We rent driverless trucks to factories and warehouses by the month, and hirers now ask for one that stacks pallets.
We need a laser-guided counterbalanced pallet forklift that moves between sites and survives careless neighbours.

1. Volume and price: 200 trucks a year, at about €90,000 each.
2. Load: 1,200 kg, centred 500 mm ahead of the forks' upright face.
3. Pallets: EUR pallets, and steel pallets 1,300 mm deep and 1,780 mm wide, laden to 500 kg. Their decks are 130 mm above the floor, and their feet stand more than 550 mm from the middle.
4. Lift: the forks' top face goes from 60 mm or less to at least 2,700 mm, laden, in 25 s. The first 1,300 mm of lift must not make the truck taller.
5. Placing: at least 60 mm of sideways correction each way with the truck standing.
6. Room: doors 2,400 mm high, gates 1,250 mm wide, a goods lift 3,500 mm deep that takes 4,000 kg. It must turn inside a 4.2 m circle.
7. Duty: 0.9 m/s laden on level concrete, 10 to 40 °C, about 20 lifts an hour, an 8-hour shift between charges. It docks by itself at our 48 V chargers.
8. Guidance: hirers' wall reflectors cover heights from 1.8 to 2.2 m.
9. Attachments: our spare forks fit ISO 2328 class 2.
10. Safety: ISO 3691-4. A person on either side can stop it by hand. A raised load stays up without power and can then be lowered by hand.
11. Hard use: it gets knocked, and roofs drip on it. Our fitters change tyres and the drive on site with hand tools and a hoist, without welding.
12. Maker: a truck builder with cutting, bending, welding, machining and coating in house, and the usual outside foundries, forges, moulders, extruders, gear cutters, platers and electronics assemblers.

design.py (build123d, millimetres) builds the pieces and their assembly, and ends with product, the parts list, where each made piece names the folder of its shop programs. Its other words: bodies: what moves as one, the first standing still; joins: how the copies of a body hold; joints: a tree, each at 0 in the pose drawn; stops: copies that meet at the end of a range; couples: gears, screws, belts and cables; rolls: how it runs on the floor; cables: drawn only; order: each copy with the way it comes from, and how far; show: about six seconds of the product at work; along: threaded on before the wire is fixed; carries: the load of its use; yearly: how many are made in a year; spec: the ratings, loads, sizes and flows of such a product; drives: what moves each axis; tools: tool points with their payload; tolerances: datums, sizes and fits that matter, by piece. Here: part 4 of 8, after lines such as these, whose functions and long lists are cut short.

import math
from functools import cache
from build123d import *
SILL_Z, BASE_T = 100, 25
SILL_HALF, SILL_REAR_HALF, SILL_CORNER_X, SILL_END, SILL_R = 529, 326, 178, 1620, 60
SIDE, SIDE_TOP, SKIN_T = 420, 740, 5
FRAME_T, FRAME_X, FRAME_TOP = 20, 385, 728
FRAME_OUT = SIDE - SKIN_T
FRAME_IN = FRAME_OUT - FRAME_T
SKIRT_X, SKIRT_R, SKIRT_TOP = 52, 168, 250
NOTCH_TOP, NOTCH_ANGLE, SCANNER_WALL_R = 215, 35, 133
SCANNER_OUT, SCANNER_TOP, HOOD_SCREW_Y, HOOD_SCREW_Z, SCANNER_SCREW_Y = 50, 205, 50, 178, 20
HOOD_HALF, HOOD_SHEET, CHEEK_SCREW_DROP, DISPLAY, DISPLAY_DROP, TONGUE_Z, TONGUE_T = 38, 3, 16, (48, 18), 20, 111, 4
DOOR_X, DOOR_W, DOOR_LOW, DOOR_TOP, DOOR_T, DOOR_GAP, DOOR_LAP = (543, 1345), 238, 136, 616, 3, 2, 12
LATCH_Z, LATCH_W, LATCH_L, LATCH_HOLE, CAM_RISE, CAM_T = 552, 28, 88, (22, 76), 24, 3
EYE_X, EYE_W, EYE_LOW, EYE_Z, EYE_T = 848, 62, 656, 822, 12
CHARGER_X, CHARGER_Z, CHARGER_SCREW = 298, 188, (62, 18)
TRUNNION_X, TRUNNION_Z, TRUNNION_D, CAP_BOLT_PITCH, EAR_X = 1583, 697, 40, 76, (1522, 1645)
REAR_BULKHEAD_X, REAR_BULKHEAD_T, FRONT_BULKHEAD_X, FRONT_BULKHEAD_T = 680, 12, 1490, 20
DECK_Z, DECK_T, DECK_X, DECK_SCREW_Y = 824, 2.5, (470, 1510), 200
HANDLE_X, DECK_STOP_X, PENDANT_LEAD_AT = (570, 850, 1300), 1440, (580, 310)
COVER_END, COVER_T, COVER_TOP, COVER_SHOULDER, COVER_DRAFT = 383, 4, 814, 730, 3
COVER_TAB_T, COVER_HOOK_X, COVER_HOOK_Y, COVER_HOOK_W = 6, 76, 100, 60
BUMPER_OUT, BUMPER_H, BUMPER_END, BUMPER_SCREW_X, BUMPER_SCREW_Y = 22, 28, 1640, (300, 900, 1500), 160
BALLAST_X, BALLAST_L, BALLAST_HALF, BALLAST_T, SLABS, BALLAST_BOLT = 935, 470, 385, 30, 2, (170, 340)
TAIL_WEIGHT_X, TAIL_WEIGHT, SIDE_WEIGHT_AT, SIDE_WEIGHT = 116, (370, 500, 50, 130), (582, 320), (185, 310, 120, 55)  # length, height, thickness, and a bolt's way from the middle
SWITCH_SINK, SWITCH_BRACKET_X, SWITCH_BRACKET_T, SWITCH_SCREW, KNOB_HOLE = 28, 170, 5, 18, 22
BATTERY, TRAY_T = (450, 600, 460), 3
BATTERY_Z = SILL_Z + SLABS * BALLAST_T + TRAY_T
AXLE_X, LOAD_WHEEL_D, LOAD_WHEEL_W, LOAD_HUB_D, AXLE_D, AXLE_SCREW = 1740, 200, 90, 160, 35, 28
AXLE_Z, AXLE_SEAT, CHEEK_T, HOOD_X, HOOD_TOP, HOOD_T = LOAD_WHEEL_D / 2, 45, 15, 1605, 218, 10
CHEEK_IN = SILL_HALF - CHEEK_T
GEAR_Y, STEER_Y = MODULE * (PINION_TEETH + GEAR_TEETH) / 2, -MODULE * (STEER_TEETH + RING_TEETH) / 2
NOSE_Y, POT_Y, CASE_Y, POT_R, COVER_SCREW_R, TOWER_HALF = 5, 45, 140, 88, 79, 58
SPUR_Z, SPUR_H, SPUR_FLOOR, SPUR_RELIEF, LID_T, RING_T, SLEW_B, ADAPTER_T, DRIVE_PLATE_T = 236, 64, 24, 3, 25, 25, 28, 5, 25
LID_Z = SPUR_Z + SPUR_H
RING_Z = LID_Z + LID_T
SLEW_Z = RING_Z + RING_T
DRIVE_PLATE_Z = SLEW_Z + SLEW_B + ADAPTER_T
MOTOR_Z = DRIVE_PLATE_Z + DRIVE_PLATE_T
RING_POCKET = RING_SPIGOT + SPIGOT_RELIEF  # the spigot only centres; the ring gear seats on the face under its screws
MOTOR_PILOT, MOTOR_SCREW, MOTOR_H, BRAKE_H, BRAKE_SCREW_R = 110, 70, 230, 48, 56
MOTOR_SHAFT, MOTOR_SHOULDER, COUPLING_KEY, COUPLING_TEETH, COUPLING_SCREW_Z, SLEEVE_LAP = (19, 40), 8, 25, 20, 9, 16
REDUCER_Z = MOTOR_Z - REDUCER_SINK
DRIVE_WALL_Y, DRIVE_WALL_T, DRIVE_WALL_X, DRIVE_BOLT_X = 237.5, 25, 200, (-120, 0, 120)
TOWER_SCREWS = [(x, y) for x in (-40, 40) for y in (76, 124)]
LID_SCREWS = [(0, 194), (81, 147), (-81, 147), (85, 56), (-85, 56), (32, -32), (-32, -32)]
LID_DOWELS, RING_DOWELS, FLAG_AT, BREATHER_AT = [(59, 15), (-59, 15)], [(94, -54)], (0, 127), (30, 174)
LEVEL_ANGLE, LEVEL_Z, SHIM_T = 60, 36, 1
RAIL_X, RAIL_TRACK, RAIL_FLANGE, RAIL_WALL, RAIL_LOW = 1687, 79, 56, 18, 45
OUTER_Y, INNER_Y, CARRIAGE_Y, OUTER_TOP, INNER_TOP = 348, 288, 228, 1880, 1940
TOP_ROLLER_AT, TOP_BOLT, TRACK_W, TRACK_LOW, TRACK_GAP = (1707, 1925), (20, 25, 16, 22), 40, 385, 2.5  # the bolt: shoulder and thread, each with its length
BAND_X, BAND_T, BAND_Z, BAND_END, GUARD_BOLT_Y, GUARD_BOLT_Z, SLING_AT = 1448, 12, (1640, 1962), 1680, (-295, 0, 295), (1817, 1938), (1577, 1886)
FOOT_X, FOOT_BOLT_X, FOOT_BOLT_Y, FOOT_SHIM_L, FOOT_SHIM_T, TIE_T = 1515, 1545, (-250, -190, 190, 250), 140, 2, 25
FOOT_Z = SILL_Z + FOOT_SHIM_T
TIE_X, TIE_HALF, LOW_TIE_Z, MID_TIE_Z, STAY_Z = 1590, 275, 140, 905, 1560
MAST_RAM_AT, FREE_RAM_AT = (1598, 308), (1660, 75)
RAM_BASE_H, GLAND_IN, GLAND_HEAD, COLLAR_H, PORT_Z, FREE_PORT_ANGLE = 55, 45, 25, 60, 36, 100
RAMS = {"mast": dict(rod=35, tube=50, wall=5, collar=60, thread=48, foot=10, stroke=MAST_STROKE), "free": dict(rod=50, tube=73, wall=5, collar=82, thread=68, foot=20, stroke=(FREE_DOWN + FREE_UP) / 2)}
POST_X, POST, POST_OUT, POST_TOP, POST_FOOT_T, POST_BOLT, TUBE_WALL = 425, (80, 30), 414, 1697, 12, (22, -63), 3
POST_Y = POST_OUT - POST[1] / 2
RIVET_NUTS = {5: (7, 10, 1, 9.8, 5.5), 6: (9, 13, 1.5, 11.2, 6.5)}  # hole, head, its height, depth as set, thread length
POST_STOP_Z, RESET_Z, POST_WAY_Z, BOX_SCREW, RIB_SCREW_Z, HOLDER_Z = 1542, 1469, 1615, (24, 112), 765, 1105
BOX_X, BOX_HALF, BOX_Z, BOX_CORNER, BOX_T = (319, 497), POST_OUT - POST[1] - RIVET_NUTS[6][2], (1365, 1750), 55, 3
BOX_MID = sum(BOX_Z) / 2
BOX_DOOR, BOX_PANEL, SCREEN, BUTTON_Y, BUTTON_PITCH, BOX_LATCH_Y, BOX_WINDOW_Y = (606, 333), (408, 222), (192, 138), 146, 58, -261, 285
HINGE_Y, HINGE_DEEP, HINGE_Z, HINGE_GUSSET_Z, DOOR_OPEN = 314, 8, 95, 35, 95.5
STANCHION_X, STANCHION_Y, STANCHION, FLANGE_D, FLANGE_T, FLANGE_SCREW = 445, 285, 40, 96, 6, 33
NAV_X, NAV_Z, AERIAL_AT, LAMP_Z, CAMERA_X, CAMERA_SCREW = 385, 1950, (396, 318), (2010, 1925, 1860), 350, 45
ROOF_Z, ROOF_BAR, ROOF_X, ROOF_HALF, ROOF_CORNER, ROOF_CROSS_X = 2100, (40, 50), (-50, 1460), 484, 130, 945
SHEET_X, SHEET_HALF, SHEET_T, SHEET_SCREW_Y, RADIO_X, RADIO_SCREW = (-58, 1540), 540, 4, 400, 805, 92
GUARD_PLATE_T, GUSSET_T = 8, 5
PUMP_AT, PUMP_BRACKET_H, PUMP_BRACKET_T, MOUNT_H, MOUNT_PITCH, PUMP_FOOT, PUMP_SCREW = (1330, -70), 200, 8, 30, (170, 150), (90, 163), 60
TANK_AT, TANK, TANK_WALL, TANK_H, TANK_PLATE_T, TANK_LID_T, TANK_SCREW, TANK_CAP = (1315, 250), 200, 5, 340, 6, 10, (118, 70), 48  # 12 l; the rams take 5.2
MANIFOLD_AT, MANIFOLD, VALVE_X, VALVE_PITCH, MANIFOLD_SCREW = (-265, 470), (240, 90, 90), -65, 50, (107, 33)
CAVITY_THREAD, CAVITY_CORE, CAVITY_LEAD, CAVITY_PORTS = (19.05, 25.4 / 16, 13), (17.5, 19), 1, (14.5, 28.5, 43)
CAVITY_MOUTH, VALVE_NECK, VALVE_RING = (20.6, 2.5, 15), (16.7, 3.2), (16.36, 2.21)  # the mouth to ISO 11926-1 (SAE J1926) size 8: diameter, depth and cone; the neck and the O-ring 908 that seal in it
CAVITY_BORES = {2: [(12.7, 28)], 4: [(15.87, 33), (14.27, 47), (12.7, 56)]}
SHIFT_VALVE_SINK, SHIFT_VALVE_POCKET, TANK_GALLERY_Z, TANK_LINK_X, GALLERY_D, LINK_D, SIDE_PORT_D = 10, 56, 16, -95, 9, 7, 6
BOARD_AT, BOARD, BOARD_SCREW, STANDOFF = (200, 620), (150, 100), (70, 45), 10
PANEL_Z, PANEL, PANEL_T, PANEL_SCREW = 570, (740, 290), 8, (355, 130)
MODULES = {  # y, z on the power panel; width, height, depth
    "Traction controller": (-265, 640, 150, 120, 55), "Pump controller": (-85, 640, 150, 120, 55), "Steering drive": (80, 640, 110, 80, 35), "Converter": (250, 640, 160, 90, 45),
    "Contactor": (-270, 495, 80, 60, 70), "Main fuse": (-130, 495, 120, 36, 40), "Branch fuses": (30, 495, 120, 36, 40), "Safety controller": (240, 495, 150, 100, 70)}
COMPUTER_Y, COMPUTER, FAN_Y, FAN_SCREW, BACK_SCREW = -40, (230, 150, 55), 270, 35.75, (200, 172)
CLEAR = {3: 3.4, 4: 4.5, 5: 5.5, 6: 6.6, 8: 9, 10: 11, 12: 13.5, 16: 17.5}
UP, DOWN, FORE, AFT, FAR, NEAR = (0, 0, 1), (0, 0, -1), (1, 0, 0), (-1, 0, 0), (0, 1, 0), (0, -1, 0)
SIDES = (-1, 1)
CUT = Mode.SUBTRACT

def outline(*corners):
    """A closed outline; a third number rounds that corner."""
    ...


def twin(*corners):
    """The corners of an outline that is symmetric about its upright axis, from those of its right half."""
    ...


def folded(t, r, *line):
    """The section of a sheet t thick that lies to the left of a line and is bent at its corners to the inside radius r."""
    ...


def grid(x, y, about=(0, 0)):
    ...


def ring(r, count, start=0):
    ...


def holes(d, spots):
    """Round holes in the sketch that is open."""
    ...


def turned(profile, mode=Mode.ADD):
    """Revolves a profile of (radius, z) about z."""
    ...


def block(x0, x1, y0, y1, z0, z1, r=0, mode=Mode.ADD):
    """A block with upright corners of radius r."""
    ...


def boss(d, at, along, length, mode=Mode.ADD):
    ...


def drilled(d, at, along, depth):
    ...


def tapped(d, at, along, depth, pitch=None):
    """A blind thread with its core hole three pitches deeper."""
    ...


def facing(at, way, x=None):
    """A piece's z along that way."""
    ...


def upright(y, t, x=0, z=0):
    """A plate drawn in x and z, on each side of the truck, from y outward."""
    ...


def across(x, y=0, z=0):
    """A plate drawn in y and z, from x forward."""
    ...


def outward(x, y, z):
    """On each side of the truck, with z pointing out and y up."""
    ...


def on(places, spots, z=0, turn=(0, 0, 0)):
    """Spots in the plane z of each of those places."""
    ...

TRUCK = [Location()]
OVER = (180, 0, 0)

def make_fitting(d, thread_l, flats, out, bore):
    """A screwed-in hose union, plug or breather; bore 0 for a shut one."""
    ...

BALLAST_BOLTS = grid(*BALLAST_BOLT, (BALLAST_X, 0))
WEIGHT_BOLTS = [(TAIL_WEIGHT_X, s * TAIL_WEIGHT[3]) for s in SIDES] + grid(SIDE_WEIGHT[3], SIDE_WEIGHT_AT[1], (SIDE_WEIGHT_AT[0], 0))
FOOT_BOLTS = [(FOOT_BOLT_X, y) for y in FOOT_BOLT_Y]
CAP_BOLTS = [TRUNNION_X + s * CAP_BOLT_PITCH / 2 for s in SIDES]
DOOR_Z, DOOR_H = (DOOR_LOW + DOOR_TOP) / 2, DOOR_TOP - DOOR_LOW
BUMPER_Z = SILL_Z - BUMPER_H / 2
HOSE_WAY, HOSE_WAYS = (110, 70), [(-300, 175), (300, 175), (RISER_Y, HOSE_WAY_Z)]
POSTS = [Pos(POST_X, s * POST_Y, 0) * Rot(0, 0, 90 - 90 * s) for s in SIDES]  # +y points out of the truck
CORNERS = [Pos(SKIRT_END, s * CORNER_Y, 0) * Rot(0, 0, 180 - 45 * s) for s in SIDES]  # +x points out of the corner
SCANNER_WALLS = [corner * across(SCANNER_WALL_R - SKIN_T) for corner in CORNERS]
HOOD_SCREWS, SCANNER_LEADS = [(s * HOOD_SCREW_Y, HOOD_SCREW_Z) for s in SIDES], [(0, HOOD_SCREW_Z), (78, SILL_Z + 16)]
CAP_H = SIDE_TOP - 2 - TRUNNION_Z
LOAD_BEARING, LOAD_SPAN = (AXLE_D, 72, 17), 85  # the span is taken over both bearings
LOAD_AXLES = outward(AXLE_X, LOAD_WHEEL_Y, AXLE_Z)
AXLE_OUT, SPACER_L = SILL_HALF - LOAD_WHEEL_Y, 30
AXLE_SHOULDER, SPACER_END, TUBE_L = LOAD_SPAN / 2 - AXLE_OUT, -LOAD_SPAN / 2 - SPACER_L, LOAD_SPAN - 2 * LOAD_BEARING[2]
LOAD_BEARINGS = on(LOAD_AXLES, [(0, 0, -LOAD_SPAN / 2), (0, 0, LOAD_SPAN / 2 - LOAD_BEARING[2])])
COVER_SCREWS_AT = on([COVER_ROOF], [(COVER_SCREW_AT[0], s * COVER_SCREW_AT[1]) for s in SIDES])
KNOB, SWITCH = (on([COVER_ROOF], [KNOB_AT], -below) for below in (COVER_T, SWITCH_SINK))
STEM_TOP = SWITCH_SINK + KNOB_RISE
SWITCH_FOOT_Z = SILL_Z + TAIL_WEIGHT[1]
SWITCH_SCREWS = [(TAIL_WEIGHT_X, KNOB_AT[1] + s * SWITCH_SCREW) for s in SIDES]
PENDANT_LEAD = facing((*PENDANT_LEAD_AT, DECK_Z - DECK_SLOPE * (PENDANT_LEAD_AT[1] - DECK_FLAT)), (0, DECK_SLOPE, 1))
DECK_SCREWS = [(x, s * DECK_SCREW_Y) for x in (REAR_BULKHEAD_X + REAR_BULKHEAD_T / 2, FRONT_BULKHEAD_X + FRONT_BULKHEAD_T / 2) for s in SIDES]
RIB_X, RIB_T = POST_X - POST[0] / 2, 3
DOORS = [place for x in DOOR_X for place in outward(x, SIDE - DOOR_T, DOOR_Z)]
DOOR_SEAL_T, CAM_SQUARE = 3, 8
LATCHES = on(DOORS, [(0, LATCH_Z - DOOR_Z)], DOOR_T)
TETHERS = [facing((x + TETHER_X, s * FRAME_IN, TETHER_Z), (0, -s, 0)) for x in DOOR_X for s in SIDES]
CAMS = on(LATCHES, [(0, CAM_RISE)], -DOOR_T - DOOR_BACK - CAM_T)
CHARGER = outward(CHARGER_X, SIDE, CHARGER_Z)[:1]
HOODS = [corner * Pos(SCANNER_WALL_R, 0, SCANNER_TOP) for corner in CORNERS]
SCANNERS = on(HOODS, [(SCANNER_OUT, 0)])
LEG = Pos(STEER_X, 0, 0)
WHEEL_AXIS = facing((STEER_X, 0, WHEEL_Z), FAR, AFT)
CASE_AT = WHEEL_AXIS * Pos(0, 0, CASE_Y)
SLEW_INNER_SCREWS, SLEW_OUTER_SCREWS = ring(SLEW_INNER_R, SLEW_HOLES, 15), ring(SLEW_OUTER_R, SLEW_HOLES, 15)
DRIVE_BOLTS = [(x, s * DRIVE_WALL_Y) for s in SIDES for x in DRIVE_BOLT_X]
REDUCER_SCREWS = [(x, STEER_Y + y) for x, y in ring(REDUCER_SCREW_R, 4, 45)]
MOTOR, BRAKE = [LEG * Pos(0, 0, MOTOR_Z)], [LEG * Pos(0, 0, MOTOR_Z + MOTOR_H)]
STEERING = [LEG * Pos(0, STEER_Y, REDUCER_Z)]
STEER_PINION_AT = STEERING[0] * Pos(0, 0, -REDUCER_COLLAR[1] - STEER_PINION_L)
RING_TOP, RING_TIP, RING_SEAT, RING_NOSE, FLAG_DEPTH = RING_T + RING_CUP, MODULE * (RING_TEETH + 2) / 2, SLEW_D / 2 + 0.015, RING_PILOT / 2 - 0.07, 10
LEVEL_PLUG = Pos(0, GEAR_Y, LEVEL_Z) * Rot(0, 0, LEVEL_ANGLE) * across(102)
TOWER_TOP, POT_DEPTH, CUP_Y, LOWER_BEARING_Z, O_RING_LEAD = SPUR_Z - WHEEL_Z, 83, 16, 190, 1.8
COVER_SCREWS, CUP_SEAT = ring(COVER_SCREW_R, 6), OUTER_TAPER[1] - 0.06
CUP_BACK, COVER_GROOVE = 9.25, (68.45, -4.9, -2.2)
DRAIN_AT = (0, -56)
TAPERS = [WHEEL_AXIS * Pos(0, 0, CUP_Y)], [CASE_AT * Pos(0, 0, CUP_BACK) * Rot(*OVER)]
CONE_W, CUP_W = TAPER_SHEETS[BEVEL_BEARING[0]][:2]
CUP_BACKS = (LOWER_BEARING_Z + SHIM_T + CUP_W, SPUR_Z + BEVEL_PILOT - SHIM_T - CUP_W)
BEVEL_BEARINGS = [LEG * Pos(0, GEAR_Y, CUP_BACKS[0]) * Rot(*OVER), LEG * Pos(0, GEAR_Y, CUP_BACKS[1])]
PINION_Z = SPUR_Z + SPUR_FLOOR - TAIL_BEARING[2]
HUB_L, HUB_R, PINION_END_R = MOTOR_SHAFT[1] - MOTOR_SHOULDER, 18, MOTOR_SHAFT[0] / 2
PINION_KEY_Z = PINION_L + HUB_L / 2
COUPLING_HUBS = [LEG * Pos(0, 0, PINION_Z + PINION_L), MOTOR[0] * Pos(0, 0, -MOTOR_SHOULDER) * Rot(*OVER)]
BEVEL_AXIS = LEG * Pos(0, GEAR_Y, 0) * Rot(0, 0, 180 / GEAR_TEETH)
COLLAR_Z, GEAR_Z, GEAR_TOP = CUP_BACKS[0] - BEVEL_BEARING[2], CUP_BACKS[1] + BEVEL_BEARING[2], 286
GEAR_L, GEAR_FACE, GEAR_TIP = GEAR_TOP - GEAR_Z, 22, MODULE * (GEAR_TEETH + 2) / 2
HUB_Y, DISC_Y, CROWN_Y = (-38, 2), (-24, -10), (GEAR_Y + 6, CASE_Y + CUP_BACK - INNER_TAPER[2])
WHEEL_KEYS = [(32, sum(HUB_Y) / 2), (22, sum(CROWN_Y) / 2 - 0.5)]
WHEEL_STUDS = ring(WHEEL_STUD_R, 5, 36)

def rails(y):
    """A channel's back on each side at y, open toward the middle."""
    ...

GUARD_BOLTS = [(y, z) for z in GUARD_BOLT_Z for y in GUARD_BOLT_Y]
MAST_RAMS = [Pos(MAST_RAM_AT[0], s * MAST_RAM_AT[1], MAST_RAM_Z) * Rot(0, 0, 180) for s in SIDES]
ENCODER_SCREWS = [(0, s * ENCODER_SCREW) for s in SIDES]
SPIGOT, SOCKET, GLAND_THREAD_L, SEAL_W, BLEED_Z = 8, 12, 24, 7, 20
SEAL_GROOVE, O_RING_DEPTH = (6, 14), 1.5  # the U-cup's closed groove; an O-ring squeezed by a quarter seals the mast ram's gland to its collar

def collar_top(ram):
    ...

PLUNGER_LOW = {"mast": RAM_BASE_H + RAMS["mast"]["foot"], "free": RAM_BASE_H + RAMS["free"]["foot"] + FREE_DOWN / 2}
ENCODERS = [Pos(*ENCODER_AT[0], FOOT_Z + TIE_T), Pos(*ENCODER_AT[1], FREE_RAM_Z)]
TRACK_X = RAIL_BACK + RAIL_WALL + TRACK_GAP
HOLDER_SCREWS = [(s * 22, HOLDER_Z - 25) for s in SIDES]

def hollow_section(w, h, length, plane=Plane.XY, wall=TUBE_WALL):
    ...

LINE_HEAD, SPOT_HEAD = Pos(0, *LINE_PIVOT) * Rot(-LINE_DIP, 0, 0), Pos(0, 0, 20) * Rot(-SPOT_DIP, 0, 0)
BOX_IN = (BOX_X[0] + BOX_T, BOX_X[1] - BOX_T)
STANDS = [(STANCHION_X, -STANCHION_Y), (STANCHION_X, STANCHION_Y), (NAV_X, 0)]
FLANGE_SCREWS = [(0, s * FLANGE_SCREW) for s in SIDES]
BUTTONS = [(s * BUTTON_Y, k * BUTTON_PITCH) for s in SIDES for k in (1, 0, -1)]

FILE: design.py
@cache
def make_screen_case():
    w, h = SCREEN[0] / 2 - 0.1, SCREEN[1] / 2 - 0.1
    with BuildPart() as case:
        block(-102, 102, -73, 73, 0, 6, 5)
        block(-w, w, -h, h, -36, 0, 2)
        for s in SIDES:
            block(-40, 40, s * (h + 0.1) - 0.5, s * (h + 0.1) + 0.5, -2 * BOX_T - 3, -2 * BOX_T)  # spring clips
        block(-85.5, 85.5, -53.5, 53.5, 5, 6, mode=CUT)
    return case.part


@cache
def make_screen_glass():
    with BuildPart() as glass:
        block(-84, 84, -52, 52, 5, 6)
    return glass.part


@cache
def make_module(w, h, depth):
    """A controller on its base plate, with fins and a row of terminals."""
    with BuildPart() as module:
        block(-w / 2, w / 2, -h / 2, h / 2, 0, 5, 4)
        block(16 - w / 2, w / 2 - 16, -h / 2, h / 2, 5, depth - 10, 5)
        with Locations((0, 12 - h / 2, depth - 5)), GridLocations((w - 32) / 4, 0, 4, 1):
            Cylinder(min(6, w / 20), 10)
        with Locations((0, h / 6, depth - 7)), GridLocations(12, 0, int((w - 40) / 12), 1):
            Box(3, h / 2, 6)
        for s in SIDES:
            drilled(CLEAR[5], (s * (w / 2 - 8), 0, 0), UP, 5)
    return module.part


@cache
def make_fan():
    with BuildPart() as fan:
        block(-40, 40, -40, 40, 0, 25, 5)
        drilled(76, (0, 0, 0), UP, 25)
        boss(32, (0, 0, 0), UP, 23)
        with Locations((0, 0, 1.5)), PolarLocations(27, 4, 45):
            Box(26, 4, 3)
        with Locations((0, 0, 14)), PolarLocations(25, 7):
            Box(22, 20, 1.5, rotation=(40, 0, 0))
        for x, y in grid(FAN_SCREW, FAN_SCREW):
            drilled(CLEAR[4], (x, y, 0), UP, 25)
    return fan.part


@cache
def make_camera():
    with BuildPart() as camera:
        block(-16, 16, -65, 65, -22, 0, 8)
        for y in (-40, 0, 40):
            drilled(12, (-16, y, -11), FORE, 1.5)  # lenses
        for s in SIDES:
            drilled(4, (0, s * CAMERA_SCREW, 0), DOWN, 8)
    return camera.part


BOX_DOOR_AT = facing((BOX_X[0], 0, BOX_MID), AFT, NEAR)
HINGES = on([BOX_DOOR_AT], [(-HINGE_Y, s * HINGE_Z) for s in SIDES], -HINGE_DEEP)
BOX_LATCH = BOX_DOOR_AT * Pos(-BOX_LATCH_Y, 0, BOX_T)
BOX_CAM = [BOX_LATCH * Pos(0, CAM_RISE, -2 * BOX_T - CAM_T) * Rot(0, 0, -90)]
BOX_FRONT = BOX_DOOR_AT * Pos(0, 0, 2 * BOX_T)
BOX_BUTTONS = on([BOX_FRONT], BUTTONS)
FAN = facing((BOX_IN[1], FAN_Y, BOX_MID), AFT, NEAR)


PENDANT_OUT = 42
HOLDER = POSTS[1] * Pos(0, BOX_HALF - POST_Y, HOLDER_Z)


@cache
def make_pendant_holder():
    with BuildPart() as holder:
        extrude(Plane.YZ * folded(BOX_T, BOX_T, (0, -40), (0, 0), (-2 * PENDANT_OUT + 8, 0)), 34, both=True)
        block(-18, 18, -3 * PENDANT_OUT, -PENDANT_OUT, -BOX_T, 0, mode=CUT)  # a keyhole: only the grip's waist passes, with the pendant lifted
        drilled(41, (0, -PENDANT_OUT, 0), DOWN, BOX_T)
        for x, z in HOLDER_SCREWS:
            drilled(CLEAR[6], (x, 0, z - HOLDER_Z), NEAR, BOX_T)
    return holder.part


@cache
def make_pendant_head():
    with BuildPart() as head:
        extrude(Plane.XZ * outline(*twin((26, 0), (46, 22, 12), (46, 100, 18))), 26, both=True)
        fillet(head.faces().sort_by(Axis.Y)[0].edges().filter_by(lambda e: e.center().Z > 1), 6)
        for x, z in grid(18, 18, (0, 58)):
            boss(18, (x, -26, z), NEAR, 3)  # keys
        boss(38, (0, 0, 0), DOWN, 20)
    return head.part


@cache
def make_pendant_grip():
    with BuildPart() as grip:
        turned([(0, -20), (19, -20), (17, -60, 40), (20, -115, 5), (8, -120), (5, -190), (0, -190)])
    return grip.part


# ---- Guard and what stands under it

STANCHION_LOW = BOX_Z[1] + FLANGE_T
STANCHION_TOP, LAMP_PAD_T = ROOF_Z - RIVET_NUTS[6][2], 12
STANCHION_L, PEDESTAL_L = STANCHION_TOP - FLANGE_T - STANCHION_LOW, NAV_Z - FLANGE_T - STANCHION_LOW
FLANGE_TOPS = [(*STANDS[0], STANCHION_TOP), (*STANDS[1], STANCHION_TOP), (*STANDS[2], NAV_Z)]
FLANGES = on(TRUCK, STANDS, BOX_Z[1]) + on(TRUCK, FLANGE_TOPS, turn=OVER)
LAMPS = [facing((STANCHION_X - STANCHION / 2 - LAMP_PAD_T, STANCHION_Y, z), AFT) for z in LAMP_Z]


@cache
def make_stanchion(length, lamps=()):
    with BuildPart() as tube:
        hollow_section(STANCHION, STANCHION, length)
        for z in lamps:
            drilled(14, (0, 0, z - STANCHION_LOW), AFT, STANCHION)
    return tube.part


@cache
def make_lamp_pad():
    """Gives the lamps' studs their thread"""
    with BuildPart() as pad:
        with BuildSketch():
            add(outline(*twin((15, LAMP_Z[-1] - 18, 5), (15, LAMP_Z[0] + 18, 5))))
            holes(12, [(0, z) for z in LAMP_Z])
        extrude(amount=LAMP_PAD_T)
    return pad.part


@cache
def make_stanchion_flange():
    with BuildPart() as flange:
        with BuildSketch():
            Circle(FLANGE_D / 2)
            Circle(13, mode=CUT)
            holes(CLEAR[6], FLANGE_SCREWS)
        extrude(amount=FLANGE_T)
    return flange.part


@cache
def make_laser_base():
    with BuildPart() as base:
        block(-35, 35, -40, 40, 0, 50, 10)
        for x, y in FLANGE_SCREWS:
            drilled(6, (x, y, 0), UP, 12)
    return base.part


@cache
def make_laser_head():
    with BuildPart() as head:
        turned([(0, 50), (27, 50), (33, 100), (42, 100), (42, 108, 3), (10, 112), (0, 112)])
    return head.part


@cache
def make_round_lamp(d, length):
    with BuildPart() as lamp:
        turned([(0, -LAMP_PAD_T), (6, -LAMP_PAD_T), (6, 6), (d / 3, 6), (d / 2, length / 2.5, 6), (d / 2, length, 3), (0, length)])
    return lamp.part


@cache
def make_spot_lamp():
    """Its head is clamped on a knuckle, and looks down toward +y."""
    with BuildPart() as lamp:
        boss(12, (0, 0, -LAMP_PAD_T), UP, LAMP_PAD_T + 16)
        boss(20, (-10, 0, SPOT_HEAD.position.Z), FORE, 20)
        add(SPOT_HEAD * Solid.revolve(Plane.XZ * outline((0, 4), (14, 4), (32, 20, 6), (32, 44, 3), (0, 44)), 360, Axis.Z))
    return lamp.part


@cache
def make_spot_lens():
    with BuildPart() as lens:
        add(SPOT_HEAD * Solid.revolve(Plane.XZ * outline((0, 44), (26, 44), (24, 52, 6), (6, 56), (0, 56)), 360, Axis.Z))
    return lens.part


@cache
def make_aerial():
    with BuildPart() as aerial:
        turned([(0, -8), (4, -8), (4, 0), (7, 0), (7, 30), (5, 34), (4, 200, 2), (0, 200)])
    return aerial.part


BAR_W, ROOF_MID, ROOF_TOP, MITRE = ROOF_BAR[0], ROOF_Z + ROOF_BAR[1] / 2, ROOF_Z + ROOF_BAR[1], 22.5
ROOF_Y, ROOF_REAR, ROOF_FRONT = ROOF_HALF - BAR_W / 2, ROOF_X[0] + BAR_W / 2, ROOF_X[1] - BAR_W / 2
ROOF_CUT = ROOF_CORNER - BAR_W / 2 * (2 - math.sqrt(2))  # the corner as the bars' centre lines cut it
CROSS_L, REAR_L, SIDE_L = 2 * (ROOF_HALF - BAR_W), 2 * (ROOF_Y - ROOF_CUT), ROOF_X[1] - ROOF_REAR - ROOF_CUT
SPINE_L = (STANCHION_X - ROOF_BAR[1] / 2 - ROOF_X[0] - BAR_W, ROOF_FRONT - ROOF_CROSS_X - BAR_W)
REAR_SCREW_Y, RADIO_LEAD_Y = 300, 370
SHEET_SCREWS = [(x, s * y) for x, y in ((ROOF_REAR, REAR_SCREW_Y), (STANCHION_X, SHEET_SCREW_Y), (ROOF_CROSS_X, SHEET_SCREW_Y), (ROOF_FRONT, SHEET_SCREW_Y)) for s in SIDES]


@cache
def make_roof_bar(length, start=0, end=0, top=(), below=(), width=BAR_W):
    """Along x about its middle, mitred by start and end; top and below list (x, diameter) of its holes."""
    lean = [math.tan(math.radians(a)) * width for a in (start, end)]
    with BuildPart() as bar:
        hollow_section(width, ROOF_BAR[1], length + 2 * width, Plane.YZ.offset(-length / 2 - width))
        extrude(outline((-length / 2 - lean[0], -width), (length / 2 - lean[1], -width), (length / 2 + lean[1], width), (-length / 2 + lean[0], width)), ROOF_BAR[1], both=True, mode=Mode.INTERSECT)
        for way, spots in ((UP, top), (DOWN, below)):
            for x, d in spots:
                drilled(d, (x, 0, 0), way, ROOF_BAR[1])
    return bar.part


def bar_at(x, y, heading):
    return Pos(x, y, ROOF_MID) * Rot(0, 0, heading)


SIDE_BAR_X = ROOF_X[1] - SIDE_L / 2
SHEET_Z = ROOF_TOP + RIVET_NUTS[5][2]
SHEET_HOLES = tuple((s * SHEET_SCREW_Y, RIVET_NUTS[5][0]) for s in SIDES)
RADIO_HOLES = tuple((RADIO_X + s * RADIO_SCREW - SIDE_BAR_X, RIVET_NUTS[5][0]) for s in SIDES)
STANCHION_HOLES = tuple((s * STANCHION_Y + k * FLANGE_SCREW, RIVET_NUTS[6][0] if k else 22) for s in SIDES for k in (-1, 0, 1)) + ((RADIO_LEAD_Y, 14),)


@cache
def make_guard_plate():
    edge = ROOF_HALF - GUSSET_T
    with BuildPart() as plate:
        with BuildSketch():
            add(outline(*twin((362, 1792, 8), (424, 1915, 10), (edge, 1915), (edge, ROOF_Z), (392, ROOF_Z), (392, 1965, 15))))
            holes(CLEAR[12], GUARD_BOLTS)
        extrude(amount=GUARD_PLATE_T)
    return plate.part


@cache
def make_guard_gusset():
    with BuildPart() as gusset:
        extrude(outline((BAND_X, ROOF_Z), (1000, ROOF_Z), (1000, ROOF_Z - 8), (1250, 2050, 300), (1385, 1915), (BAND_X, 1915)), GUSSET_T)
    return gusset.part


@cache
def make_roof_sheet():
    half = [(SHEET_X[0], SHEET_HALF - 95, 50), (SHEET_X[0] + 95, SHEET_HALF, 50), (SHEET_X[1], SHEET_HALF, 12)]
    with BuildPart() as sheet:
        with BuildSketch():
            add(outline(*half, *[(c[0], -c[1], *c[2:]) for c in reversed(half)]))
            holes(7, SHEET_SCREWS)  # with room for the sheet to swell
        extrude(amount=SHEET_T)
    return sheet.part


@cache
def make_radio():
    with BuildPart() as radio:
        block(-RADIO_SCREW - 8, RADIO_SCREW + 8, -18, 18, 0, 3, 4)
        block(-80, 80, -20, 20, 3, 75, 6)
        for s in SIDES:
            drilled(CLEAR[5], (s * RADIO_SCREW, 0, 0), UP, 3)
    return radio.part


RADIO = on(TRUCK, [(RADIO_X, ROOF_Y)], ROOF_Z - RIVET_NUTS[5][2], OVER)
RADIO_SCREWS = [(s * RADIO_SCREW, 0) for s in SIDES]


# ---- Hydraulic power unit

PUMP = Pos(*PUMP_AT, SILL_Z)
MOUNTS = grid(MOUNT_PITCH[0] / 2, MOUNT_PITCH[1] / 2)
PUMP_PLATE_Z, PUMP_PLATE_T = PUMP_BRACKET_H + MOUNT_H, 8
PUMP_MOTOR = [PUMP * Pos(0, 0, PUMP_PLATE_Z + PUMP_PLATE_T)]


@cache
def make_pump_bracket():
    t, half = PUMP_BRACKET_T, 140
    with BuildPart() as bracket:
        extrude(Plane.YZ * folded(t, t + 2, *twin((PUMP_FOOT[1] + 18, t), (half, t), (half, PUMP_BRACKET_H))), 105, both=True)
        drilled(130, (0, 0, PUMP_BRACKET_H), DOWN, t)
        extrude(Plane.XZ * outline((-55, 50, 15), (55, 50, 15), (55, 172, 15), (-55, 172, 15)), half, both=True, mode=CUT)  # the hoses' way
        for x, y in grid(*PUMP_FOOT):
            drilled(CLEAR[8], (x, y, 0), UP, t)
        for x, y in MOUNTS:
            drilled(8, (x, y, PUMP_BRACKET_H), DOWN, t)
    return bracket.part


@cache
def make_rubber_mount():
    with BuildPart() as mount:
        turned([(0, -10), (4, -10), (4, 0), (20, 0), (20, 3), (17, MOUNT_H / 2, 20), (20, MOUNT_H - 3), (20, MOUNT_H), (4, MOUNT_H), (4, MOUNT_H + 20), (0, MOUNT_H + 20)])
    return mount.part


@cache
def make_pump_plate():
    with BuildPart() as plate:
        with BuildSketch():
            RectangleRounded(MOUNT_PITCH[0] + 40, MOUNT_PITCH[1] + 40, 20)
            Circle(60, mode=CUT)
            holes(CLEAR[8], MOUNTS)
            holes(8, grid(PUMP_SCREW, PUMP_SCREW))
        extrude(amount=PUMP_PLATE_T)
    return plate.part


@cache
def make_pump_motor():
    with BuildPart() as motor:
        block(-71, 71, -71, 71, 0, 12, 10)
        turned([(0, 12), (68, 12), (68, 200), (75, 200), (75, 208), (70, 210), (70, 255, 5), (0, 255)])
        with Locations((0, 0, 231)), PolarLocations(70, 16, 11.25):
            Box(12, 12, 30, mode=CUT)  # cooling slots
        block(-98, -62, -30, 30, 205, 245, 4)  # terminal box
        for x, y in grid(PUMP_SCREW, PUMP_SCREW):
            drilled(CLEAR[8], (x, y, 0), UP, 12)
        boss(90, (0, 0, 0), DOWN, 20)
        block(-42, 42, -40, 40, -125, -20, 12)  # gear pump
        for s in SIDES:
            boss(24, (0, s * 40, -95), (0, s, 0), 16)  # ports
        boss(22, (42, 0, -70), FORE, 14)  # relief valve
    return motor.part


TANK_BASE = Pos(*TANK_AT, SILL_Z)
TANK_LID = TANK_BASE * Pos(0, 0, TANK_PLATE_T + TANK_H + TANK_LID_T)
TANK_PORTS = [(TANK_CAP, TANK_CAP), (-TANK_CAP + 4, TANK_CAP - 4), (0, -TANK_CAP - 6)]


@cache
def make_tank_tube():
    with BuildPart() as tube:
        hollow_section(TANK, TANK, TANK_H, wall=TANK_WALL)
    return tube.part


@cache
def make_tank_floor():
    with BuildPart() as floor:
        with BuildSketch():
            RectangleRounded(2 * TANK_SCREW[0] + 30, TANK + 12, 10)
            holes(CLEAR[8], grid(*TANK_SCREW))
        extrude(amount=TANK_PLATE_T)
    return floor.part


@cache
def make_tank_lid():
    with BuildPart() as lid:
        with BuildSketch():
            RectangleRounded(TANK + 12, TANK + 12, 10)
            holes(24, TANK_PORTS)
        extrude(amount=TANK_LID_T)
    return lid.part


@cache
def make_tank_fitting(d, high, dip):
    with BuildPart() as fitting:
        turned([(0, -dip), (9, -dip), (9, -10), (12, -10), (12, 0), (d / 2, 0), (d / 2, high, 5), (0, high)])
    return fitting.part


MANIFOLD_PLACE = facing((FRONT_BULKHEAD_X, *MANIFOLD_AT), AFT, NEAR)
# To lift, a ram's seat valve opens it to the pressure gallery and the pump runs. To lower, the pump stands behind its check valve, and the lowering valve drains that gallery to the tank.
# Without power, the knobs of a seat valve and of the lowering valve do the same by hand; they are reached through the near front door.
# The pressure gallery meets the noses of the two-way valves and the shift valve's port 3. The tank gallery meets only the shift valve's nose and, by a link, the lowering valve's side port.
VALVE_WAYS = (2, 4, 2, 2)  # lowering, side shift, mast stage, free lift
VALVES = [(VALVE_X + k * VALVE_PITCH, 0, MANIFOLD[2] - SHIFT_VALVE_SINK * (ways == 4)) for k, ways in enumerate(VALVE_WAYS)]
SHIFT_VALVE = VALVES[1]
PRESSURE_Z, RETURN_Z = SHIFT_VALVE[2] - CAVITY_PORTS[1], MANIFOLD[2] - CAVITY_PORTS[0]


def side_port(valve, z, s):
    """In the block's upper or lower face, in line with a valve."""
    return facing((VALVES[valve][0], s * MANIFOLD[1] / 2, z), (0, s, 0))


PORTS = {"pump": side_port(0, PRESSURE_Z, -1), "tank": facing((-MANIFOLD[0] / 2, 0, RETURN_Z), AFT), "mast": side_port(2, RETURN_Z, -1), "free lift": side_port(3, RETURN_Z, 1),
         "shift out": side_port(1, SHIFT_VALVE[2] - CAVITY_PORTS[0], 1), "shift in": side_port(1, SHIFT_VALVE[2] - CAVITY_PORTS[2], -1), "load": side_port(3, RETURN_Z, -1)}
PORT_WAYS = {name: (SIDE_PORT_D, MANIFOLD[1] / 2) for name in PORTS} | {"pump": (GALLERY_D, MANIFOLD[1] / 2), "tank": (SIDE_PORT_D, MANIFOLD[0] / 2 + VALVE_X)}  # diameter and length
GALLERIES = [  # plugged mouth, diameter and length: pressure, tank, link
    (facing((MANIFOLD[0] / 2, 0, PRESSURE_Z), FORE), GALLERY_D, MANIFOLD[0] / 2 - VALVES[2][0]), (facing((-MANIFOLD[0] / 2, 0, TANK_GALLERY_Z), AFT), GALLERY_D, MANIFOLD[0] / 2 + SHIFT_VALVE[0]),
    (Pos(TANK_LINK_X, 0, MANIFOLD[2]), LINK_D, MANIFOLD[2] - TANK_GALLERY_Z)]
PRESSURE_STEP = (LINK_D, (VALVES[2][0], 0, PRESSURE_Z), AFT, 2 * VALVE_PITCH - 2)  # the pressure gallery runs on, narrower, through the shift valve's cavity
VALVE_THREAD_L, NOSE_D, NOSE_Z = 11, 11, {2: PRESSURE_Z - 7, 4: TANK_GALLERY_Z - 7}
TEE = MANIFOLD_PLACE * PORTS["mast"]
TEE_RUN, TEE_Z, TEE_OUT, UNION_OUT = 46, 28, 22, 20
# The load sensor reads the free ram, on the load's side of its seat valve: at rest, 14 bar with empty forks and 90 with 1200 kg.
# A tenth over that load, the safety controller stops lift and travel and allows only lowering. Its limit is 97 bar at rest, and 105 while the pump feeds this ram against its friction and hose.
# Behind it the relief valve opens at 110 bar, at which the free ram raises 1430 kg; the truck would tip at 1610 kg on the long pallet.
LOAD_SENSOR, LOAD_SENSOR_L = MANIFOLD_PLACE * PORTS["load"], 68
MOUTH_FOOT_R = CAVITY_MOUTH[0] / 2 - CAVITY_MOUTH[1] * math.tan(math.radians(CAVITY_MOUTH[2]))


def cavity_steps(ways):
    """Each sealing bore: its diameter, and the depths at which it starts and ends."""
    return [(d, before[1], deep) for before, (d, deep) in zip([CAVITY_CORE, *CAVITY_BORES[ways]], CAVITY_BORES[ways])]


@cache
def make_manifold():
    l, h, depth = MANIFOLD
    with BuildPart() as manifold:
        block(-l / 2, l / 2, -h / 2, h / 2, 0, depth)
        drilled(SHIFT_VALVE_POCKET, SHIFT_VALVE, UP, SHIFT_VALVE_SINK)
        for seat, ways in zip(VALVES, VALVE_WAYS):
            add(Solid.make_cone(CAVITY_MOUTH[0] / 2, MOUTH_FOOT_R, CAVITY_MOUTH[1], Plane(seat, z_dir=DOWN)), mode=CUT)  # the O-ring's seat
            drilled(CAVITY_THREAD[0], seat, DOWN, CAVITY_THREAD[2])
            drilled(CAVITY_CORE[0], seat, DOWN, CAVITY_CORE[1])
            for d, start, end in cavity_steps(ways):
                drilled(d, seat, DOWN, end)
                add(Solid.make_cone(d / 2 + CAVITY_LEAD * math.tan(math.radians(30)), d / 2, CAVITY_LEAD, Plane((seat[0], 0, seat[2] - start), z_dir=DOWN)), mode=CUT)  # leads the seal in
            drilled(NOSE_D, seat, DOWN, seat[2] - NOSE_Z[ways])
        for name, port in PORTS.items():
            tapped(14, port.position, -port.z_axis.direction, 12, 1.5)
            drilled(PORT_WAYS[name][0], port.position, -port.z_axis.direction, PORT_WAYS[name][1])
        for mouth, d, length in GALLERIES:
            tapped(10, mouth.position, -mouth.z_axis.direction, 9, 1)
            drilled(d, mouth.position, -mouth.z_axis.direction, length)
        drilled(*PRESSURE_STEP)
        for x, y in grid(*MANIFOLD_SCREW):
            drilled(CLEAR[8], (x, y, 0), UP, depth)
    return manifold.part


@cache
def make_hose_tee():
    with BuildPart() as tee:
        add(make_fitting(14, 10, 19, TEE_RUN, 0))
        boss(13, (0, 0, TEE_Z), AFT, TEE_OUT)
        drilled(7, (0, 0, -10), UP, TEE_RUN + 10)
        drilled(6, (0, 0, TEE_Z), AFT, TEE_OUT)
    return tee.part


@cache
def make_load_sensor():
    with BuildPart() as sensor:
        add(make_fitting(14, 10, 22, 8, 0))
        turned([(0, 8), (10.5, 8), (10.5, LOAD_SENSOR_L - 14, 2), (6, LOAD_SENSOR_L - 14), (6, LOAD_SENSOR_L), (0, LOAD_SENSOR_L)])  # with its M12 plug
        drilled(3.5, (0, 0, -10), UP, 12)
    return sensor.part


@cache
def make_cartridge_valve(ways):
    """An O-ring on its neck seals the mouth, and a land with its seal lies in each bore of the cavity; the four-way valve has two coils."""
    thread, neck, coils = CAVITY_THREAD[0] / 2, 5.5, ways // 2
    stem = [corner for d, start, _ in cavity_steps(ways) for corner in ((neck, -start - 1), (d / 2 - 0.02, -start - 1), (d / 2 - 0.02, -start - 5.5), (neck, -start - 5.5))]
    with BuildPart() as valve:
        turned([(0, 0), (VALVE_NECK[0] / 2, 0), (VALVE_NECK[0] / 2, -VALVE_NECK[1]), (thread, -VALVE_NECK[1]), (thread, -VALVE_THREAD_L), (neck, -VALVE_THREAD_L), *stem, (0, stem[-1][1])])
        with BuildSketch():
            RegularPolygon(11, 6, major_radius=False)
        extrude(amount=12)
        boss(13, (0, 0, 12), UP, 48 * coils + 8)
        for k in range(coils):
            boss(36, (0, 0, 14 + 48 * k), UP, 46)
            block(-9, 9, 15, 34, 24 + 48 * k, 48 + 48 * k, 2)  # plug
        boss(18, (0, 0, 48 * coils + 12), UP, 16)  # the knob that works it by hand
    return valve.part


# ---- Electrical panel and valve board

PANEL_PLACE = facing((REAR_BULKHEAD_X, 0, PANEL_Z), AFT, NEAR)
MODULE_AT = {name: [PANEL_PLACE * Pos(-y, z - PANEL_Z, PANEL_T)] for name, (y, z, *_) in MODULES.items()}
MODULE_SCREWS = [(-y + s * (w / 2 - 8), z - PANEL_Z) for y, z, w, *_ in MODULES.values() for s in SIDES]
BOARD_PLACE = facing((FRONT_BULKHEAD_X - STANDOFF, *BOARD_AT), AFT, NEAR)


@cache
def make_power_panel():
    with BuildPart() as panel:
        with BuildSketch():
            RectangleRounded(*PANEL, 8)
            holes(CLEAR[6], grid(*PANEL_SCREW))
            holes(5, MODULE_SCREWS)
        extrude(amount=PANEL_T)
    return panel.part


@cache
def make_valve_board():
    with BuildPart() as board:
        with BuildSketch():
            Rectangle(*BOARD)
            holes(3.2, grid(*BOARD_SCREW))
        extrude(amount=1.6)
    return board.part


# ---- Where each copy stands

AT = {
    "Base plate": [Pos(0, 0, SILL_Z - BASE_T)],
    "Side frame": upright(FRAME_IN, FRAME_T),
    "Near skin": upright(FRAME_OUT, SKIN_T)[:1],
    "Far skin": upright(FRAME_OUT, SKIN_T)[1:],
    "Rear bulkhead": [across(REAR_BULKHEAD_X)],
    "Front bulkhead": [across(FRONT_BULKHEAD_X)],
    "Drive wall": upright(DRIVE_WALL_Y - DRIVE_WALL_T / 2, DRIVE_WALL_T),
    "Post shelf": on(POSTS, [(0, 0)], FRAME_TOP - FRAME_T),
    "Wheel cheek": upright(CHEEK_IN, CHEEK_T),
    "Wheel hood": upright(FRAME_OUT, CHEEK_IN - FRAME_OUT, HOOD_X, SILL_Z),
    "Skirt": [Pos(0, 0, SILL_Z)],
    "Scanner wall": SCANNER_WALLS,
    "Scanner guard": on(CORNERS, [(SCANNER_WALL_R, 0)], TONGUE_Z),
    "Lifting eye": outward(EYE_X, SIDE, (EYE_Z + EYE_LOW + EYE_W / 2) / 2),
    "Trunnion cap": upright(FRAME_IN, FRAME_T, TRUNNION_X, TRUNNION_Z),
    "Cap bolt": on(TRUCK, [(x, s * (FRAME_IN + FRAME_T / 2)) for s in SIDES for x in CAP_BOLTS], TRUNNION_Z + CAP_H),
    "Bumper": [Pos(0, 0, BUMPER_Z) * Rot(180, 0, 0), Pos(0, 0, BUMPER_Z)],
    "Bumper screw": [place for s in SIDES for place in (facing((-6, s * BUMPER_SCREW_Y, BUMPER_Z), AFT), *[facing((x, s * (SILL_HALF + 6), BUMPER_Z), (0, s, 0)) for x in BUMPER_SCREW_X])],
    "Counterweight slab": [Pos(BALLAST_X, 0, SILL_Z + k * BALLAST_T) for k in range(SLABS)],
    "Tail weight": [across(TAIL_WEIGHT_X - TAIL_WEIGHT[2] / 2, 0, SILL_Z)],
    "Side weight": upright(SIDE_WEIGHT_AT[1] - SIDE_WEIGHT[2] / 2, SIDE_WEIGHT[2], SIDE_WEIGHT_AT[0], SILL_Z),
    "Weight bolt": on(TRUCK, WEIGHT_BOLTS, SILL_Z - BASE_T, OVER),
    "Battery tray": [Pos(BALLAST_X, 0, BATTERY_Z - TRAY_T)],
    "Battery": [Pos(BALLAST_X, 0, BATTERY_Z)],
    "Battery plug": [Pos(BALLAST_X, 0, BATTERY_Z)],
    "Counterweight bolt": on(TRUCK, BALLAST_BOLTS, BATTERY_Z + 6),
    "Load axle": on(LOAD_AXLES, [(0, 0)], AXLE_OUT),
    "Axle screw": on(LOAD_AXLES, [(0, s * AXLE_SCREW) for s in SIDES], AXLE_OUT + 5),
    "Axle spacer": on(LOAD_AXLES, [(0, 0)], SPACER_END),
    "Axle washer": on(LOAD_AXLES, [(0, 0)], SPACER_END, OVER),
    "Axle end screw": on(LOAD_AXLES, [(0, 0)], SPACER_END - 5, OVER),
    "Axle tube": on(LOAD_AXLES, [(0, 0)], LOAD_BEARING[2] - LOAD_SPAN / 2),
    "Load bearing inner": LOAD_BEARINGS,
    "Load bearing outer": LOAD_BEARINGS,
    "Load hub": LOAD_AXLES,
    "Load tyre": LOAD_AXLES,
    "Rear cover": TRUCK,
    "Cover washer": COVER_SCREWS_AT,
    "Cover screw": on(COVER_SCREWS_AT, [(0, 0)], 1.6),
    "Near light strip": TRUCK,
    "Far light strip": TRUCK,
    "Switch bracket": TRUCK,
    "Switch bracket screw": on(TRUCK, SWITCH_SCREWS, SWITCH_FOOT_Z + SWITCH_BRACKET_T),
    "Disconnect switch": SWITCH,
    "Disconnect stem": SWITCH,
    "Disconnect nut": on(SWITCH, [(0, 0)], SWITCH_BRACKET_T),
    "Disconnect knob": on(SWITCH, [(0, 0)], STEM_TOP),
    "Deck lid": TRUCK,
    "Deck screw": on(TRUCK, DECK_SCREWS, DECK_Z),
    "Deck handle": [Pos(x, 0, DECK_Z) for x in HANDLE_X],
    "Pendant socket": [PENDANT_LEAD],
    "Socket nut": on([PENDANT_LEAD], [(0, 0)], -DECK_T, OVER),
    "Scanner lead bush": on(SCANNER_WALLS, SCANNER_LEADS, 0, OVER),
    "Hose way bush": on([across(FRONT_BULKHEAD_X)], HOSE_WAYS, 0, OVER),
    "Deck bridge": TRUCK,
    "Deck rib": TRUCK,
    "Rib screw": [facing((POST_X, s * (BOX_HALF - RIB_T), RIB_SCREW_Z), (0, -s, 0)) for s in SIDES],
    "Cover tab": on(COVER_SCREWS_AT, [(0, 0)], -COVER_T - COVER_TAB_T),
    "Cover hook": [Pos(0, s * COVER_HOOK_Y, 0) for s in SIDES],
    "Hook keeper": [Pos(0, s * COVER_HOOK_Y, SKIRT_TOP - 8) for s in SIDES],
    "Door": DOORS,
    "Door hook": on(DOORS, [(0, DOOR_LAP - DOOR_H / 2)]),
    "Door seal": on(DOORS, [(0, 0)], -DOOR_SEAL_T),
    "Door latch": LATCHES,
    "Door handle": on(LATCHES, [(0, CAM_RISE)]),
    "Latch cam": CAMS,
    "Cam washer": on(CAMS, [(0, 0)], 0, OVER),
    "Cam screw": on(CAMS, [(0, 0)], -1.6, OVER),
    "Tether screw": TETHERS,
    "Charging plate": CHARGER,
    "Charging plate screw": on(CHARGER, grid(*CHARGER_SCREW), 5),
    "Scanner hood": HOODS,
    "Hood screw": on(SCANNER_WALLS, HOOD_SCREWS, SKIN_T + 3),
    "Scanner body": SCANNERS,
    "Scanner window": SCANNERS,
    "Scanner display": SCANNERS,
    "Scanner screw": on(SCANNERS, [(0, s * SCANNER_SCREW_Y) for s in SIDES], 3),
    "Hood cheek screw": [scanner * facing((0, s * HOOD_HALF, -CHEEK_SCREW_DROP), (0, s, 0)) for scanner in SCANNERS for s in SIDES],
    "Drive plate": [LEG * Pos(0, 0, DRIVE_PLATE_Z)],

    "Drive bolt": on([LEG], DRIVE_BOLTS, MOTOR_Z),
    "Slewing inner screw": on([LEG], SLEW_INNER_SCREWS, MOTOR_Z - 9),
    "Slewing adapter": [LEG * Pos(0, 0, SLEW_Z + SLEW_B)],
    "Slewing inner ring": [LEG * Pos(0, 0, SLEW_Z)],
    "Traction motor frame": MOTOR,
    "Traction motor shield": MOTOR,
    "Motor screw": on(MOTOR, grid(MOTOR_SCREW, MOTOR_SCREW), 15),
    "Brake body": BRAKE,
    "Brake screw": on(BRAKE, ring(BRAKE_SCREW_R, 3, 90), BRAKE_H),
    "Motor encoder": on(BRAKE, [(0, 0)], BRAKE_H),
    "Encoder screw": on(BRAKE, [(s * 36, 0) for s in SIDES], BRAKE_H + 3),
    "Steering reducer": STEERING,
    "Steering servo": STEERING,
    "Reducer screw": on([LEG], REDUCER_SCREWS, REDUCER_Z + 10),
    "Zero switch": [LEG * Pos(*FLAG_AT, MOTOR_Z)],
    "Zero switch nut": [LEG * Pos(*FLAG_AT, MOTOR_Z)],
    "Steering shaft": STEERING,
    "Steering pinion": [STEER_PINION_AT],
    "Pinion washer": on([STEER_PINION_AT], [(0, 0)], 0, OVER),
    "Pinion screw": on([STEER_PINION_AT], [(0, 0)], -3, OVER),
    "Slewing outer ring": [LEG * Pos(0, 0, SLEW_Z)],
    "Slewing outer screw": on([LEG], SLEW_OUTER_SCREWS, SLEW_Z + SLEW_B - 8.6),
    "Ring gear": [LEG * Pos(0, 0, RING_Z)],
    "Gearbox lid": [LEG * Pos(0, 0, LID_Z)],
    "Lid screw": on([LEG], LID_SCREWS, RING_Z - 9),
    "Lid dowel": on([LEG], LID_DOWELS, LID_Z - 12),
    "Ring dowel": on([LEG], RING_DOWELS, RING_Z - 12),
    "Zero pin": on([LEG], [FLAG_AT], RING_Z + RING_TOP - FLAG_DEPTH),
    "Breather": on([LEG], [BREATHER_AT], RING_Z),
    "Pinion seal": on([LEG], [(0, 0)], RING_Z - RING_POCKET, OVER),
    "Spur case": [LEG * Pos(0, 0, SPUR_Z)],
    "Level plug": [LEG * Pos(0, 0, SPUR_Z) * LEVEL_PLUG],
    "Tower screw": on([LEG], TOWER_SCREWS, SPUR_Z + SPUR_FLOOR - 12),
    "Bevel case": [CASE_AT],
    "Case cover": [CASE_AT],
    "Cup shim": on([CASE_AT], [(0, 0)], CUP_BACK),
    "Crown shim": on([WHEEL_AXIS], [(0, 0)], CUP_Y - SHIM_T),
    "Cover O-ring": on([CASE_AT], [(0, 0)], sum(COVER_GROOVE[1:]) / 2),
    "Case screw": on([CASE_AT], COVER_SCREWS, 12),
    "Drain plug": on([CASE_AT], [DRAIN_AT], 12),
    "Wheel seal": [WHEEL_AXIS * Pos(0, 0, NOSE_Y)],
    "Wheel side cup": TAPERS[0],
    "Cover side cup": TAPERS[1],
    "Pinion bearing outer": [LEG * Pos(0, 0, LID_Z)],
    "Pinion tail bearing outer": [LEG * Pos(0, 0, PINION_Z)],
    "Bevel bearing outer": BEVEL_BEARINGS,
    "Pinion shim": on([LEG], [(0, GEAR_Y, LOWER_BEARING_Z), (0, GEAR_Y, CUP_BACKS[1] + CUP_W)]),
    "Cup spacer": on([LEG], [(0, GEAR_Y)], CUP_BACKS[0]),
    "Drive pinion": [LEG * Pos(0, 0, PINION_Z)],
    "Pinion key": [LEG * facing((PINION_END_R - 3.5, 0, PINION_Z + PINION_KEY_Z), FORE, UP)],
    "Coupling hub": COUPLING_HUBS,
    "Coupling sleeve": on(COUPLING_HUBS[:1], [(0, 0)], HUB_L - SLEEVE_LAP),
    "Coupling screw": [hub * facing((HUB_R, 0, COUPLING_SCREW_Z), FORE) for hub in COUPLING_HUBS],
    "Pinion bearing inner": [LEG * Pos(0, 0, LID_Z)],
    "Pinion tail bearing inner": [LEG * Pos(0, 0, PINION_Z)],
    "Traction motor rotor": MOTOR,
    "Brake disc": BRAKE,
    "Bevel pinion": [BEVEL_AXIS],
    "Bevel bearing inner": BEVEL_BEARINGS,
    "Bevel spacer": [BEVEL_AXIS * Pos(0, 0, COLLAR_Z + CONE_W)],
    "Gear key": [BEVEL_AXIS * facing((8, 0, GEAR_Z + GEAR_L / 2), FORE, UP)],
    "Spur gear": [BEVEL_AXIS * Pos(0, 0, GEAR_Z)],
    "Gear nut": [BEVEL_AXIS * Pos(0, 0, GEAR_TOP)],
    "Wheel shaft": [WHEEL_AXIS],
    "Crown wheel": [WHEEL_AXIS],
    "Flange key": [WHEEL_AXIS * facing((12.5, 0, WHEEL_KEYS[0][1]), FORE, UP)],
    "Crown key": [WHEEL_AXIS * facing((12.5, 0, WHEEL_KEYS[1][1]), FORE, UP)],
    "Wheel side cone": TAPERS[0],
    "Cover side cone": TAPERS[1],
    "Wheel flange": [WHEEL_AXIS],
    "Flange washer": [WHEEL_AXIS * Pos(0, 0, HUB_Y[0] - 5)],
    "Flange screw": on([WHEEL_AXIS], [(0, 0)], HUB_Y[0] - 5, OVER),
    "Wheel stud": on([WHEEL_AXIS], WHEEL_STUDS, HUB_Y[1]),
    "Wheel nut": on([WHEEL_AXIS], WHEEL_STUDS, DISC_Y[0], OVER),
    "Drive rim": [WHEEL_AXIS],
    "Drive tyre": [WHEEL_AXIS],
    "Outer rail": rails(OUTER_Y),
    "Rail head": upright(OUTER_Y - RAIL_WALL, RAIL_WALL),
    "Mast band": TRUCK,
    "Sling plug": outward(SLING_AT[0], OUTER_Y + BAND_T, SLING_AT[1]),
    "Mast foot": [Pos(0, 0, FOOT_Z)],
    "Foot shim": [Pos(FOOT_BOLT_X, s * sum(FOOT_BOLT_Y[2:]) / 2, SILL_Z) for s in SIDES],
    "Foot washer": on(TRUCK, FOOT_BOLTS, FOOT_Z + TIE_T),
    "Foot bolt": on(TRUCK, FOOT_BOLTS, FOOT_Z + TIE_T + 3),
    "Trunnion lug": upright(OUTER_Y, FRAME_T, TRUNNION_X, TRUNNION_Z),
    "Trunnion": outward(TRUNNION_X, OUTER_Y, TRUNNION_Z),
    "Ram stay": [Pos(MAST_RAM_AT[0], -MAST_RAM_AT[1], STAY_Z + 6) * Rot(*OVER), Pos(*MAST_RAM_AT, STAY_Z)],
    "Mast ram base": MAST_RAMS,
    "Mast ram tube": on(MAST_RAMS, [(0, 0)], RAM_BASE_H - SPIGOT),
    "Mast ram collar": on(MAST_RAMS, [(0, 0)], collar_top("mast") - COLLAR_H),
    "Mast ram gland": on(MAST_RAMS, [(0, 0)], collar_top("mast")),
    "Mast rod seal": on(MAST_RAMS, [(0, 0)], collar_top("mast") + SEAL_GROOVE[1] - SEAL_W),
    "Mast rod wiper": on(MAST_RAMS, [(0, 0)], collar_top("mast") + GLAND_HEAD - SEAL_W),
    "Mast ram screw": on(MAST_RAMS, [(0, 0)], -TIE_T, OVER),
    "Mast burst valve": [ram * facing((RAMS["mast"]["tube"] / 2, 0, PORT_Z), FORE) for ram in MAST_RAMS],
    "Mast plunger": on(MAST_RAMS, [(0, 0)], PLUNGER_LOW["mast"]),
    "Mast plunger stop": on(MAST_RAMS, [(0, 0)], PLUNGER_LOW["mast"] - RAMS["mast"]["foot"]),
    "Mast stop screw": on(MAST_RAMS, [(0, 0)], PLUNGER_LOW["mast"] - RAMS["mast"]["foot"], OVER),
    "Gland O-ring": on(MAST_RAMS, [(0, 0)], collar_top("mast") - O_RING_DEPTH / 2),
    "Bleed plug": [ram * facing((RAMS["mast"]["collar"] / 2, 0, collar_top("mast") - COLLAR_H + BLEED_Z), FORE) for ram in MAST_RAMS],
    "Height encoder": ENCODERS,
    "Height encoder screw": on(ENCODERS, ENCODER_SCREWS, 4),
    "Inner rail": rails(INNER_Y),
    "Track bar": [Pos(TRACK_X, s * (INNER_Y + TRACK_W / 2), TRACK_LOW) for s in SIDES],
    "Low tie": [Pos(0, 0, LOW_TIE_Z)],
    "Mid tie": [Pos(0, 0, MID_TIE_Z)],
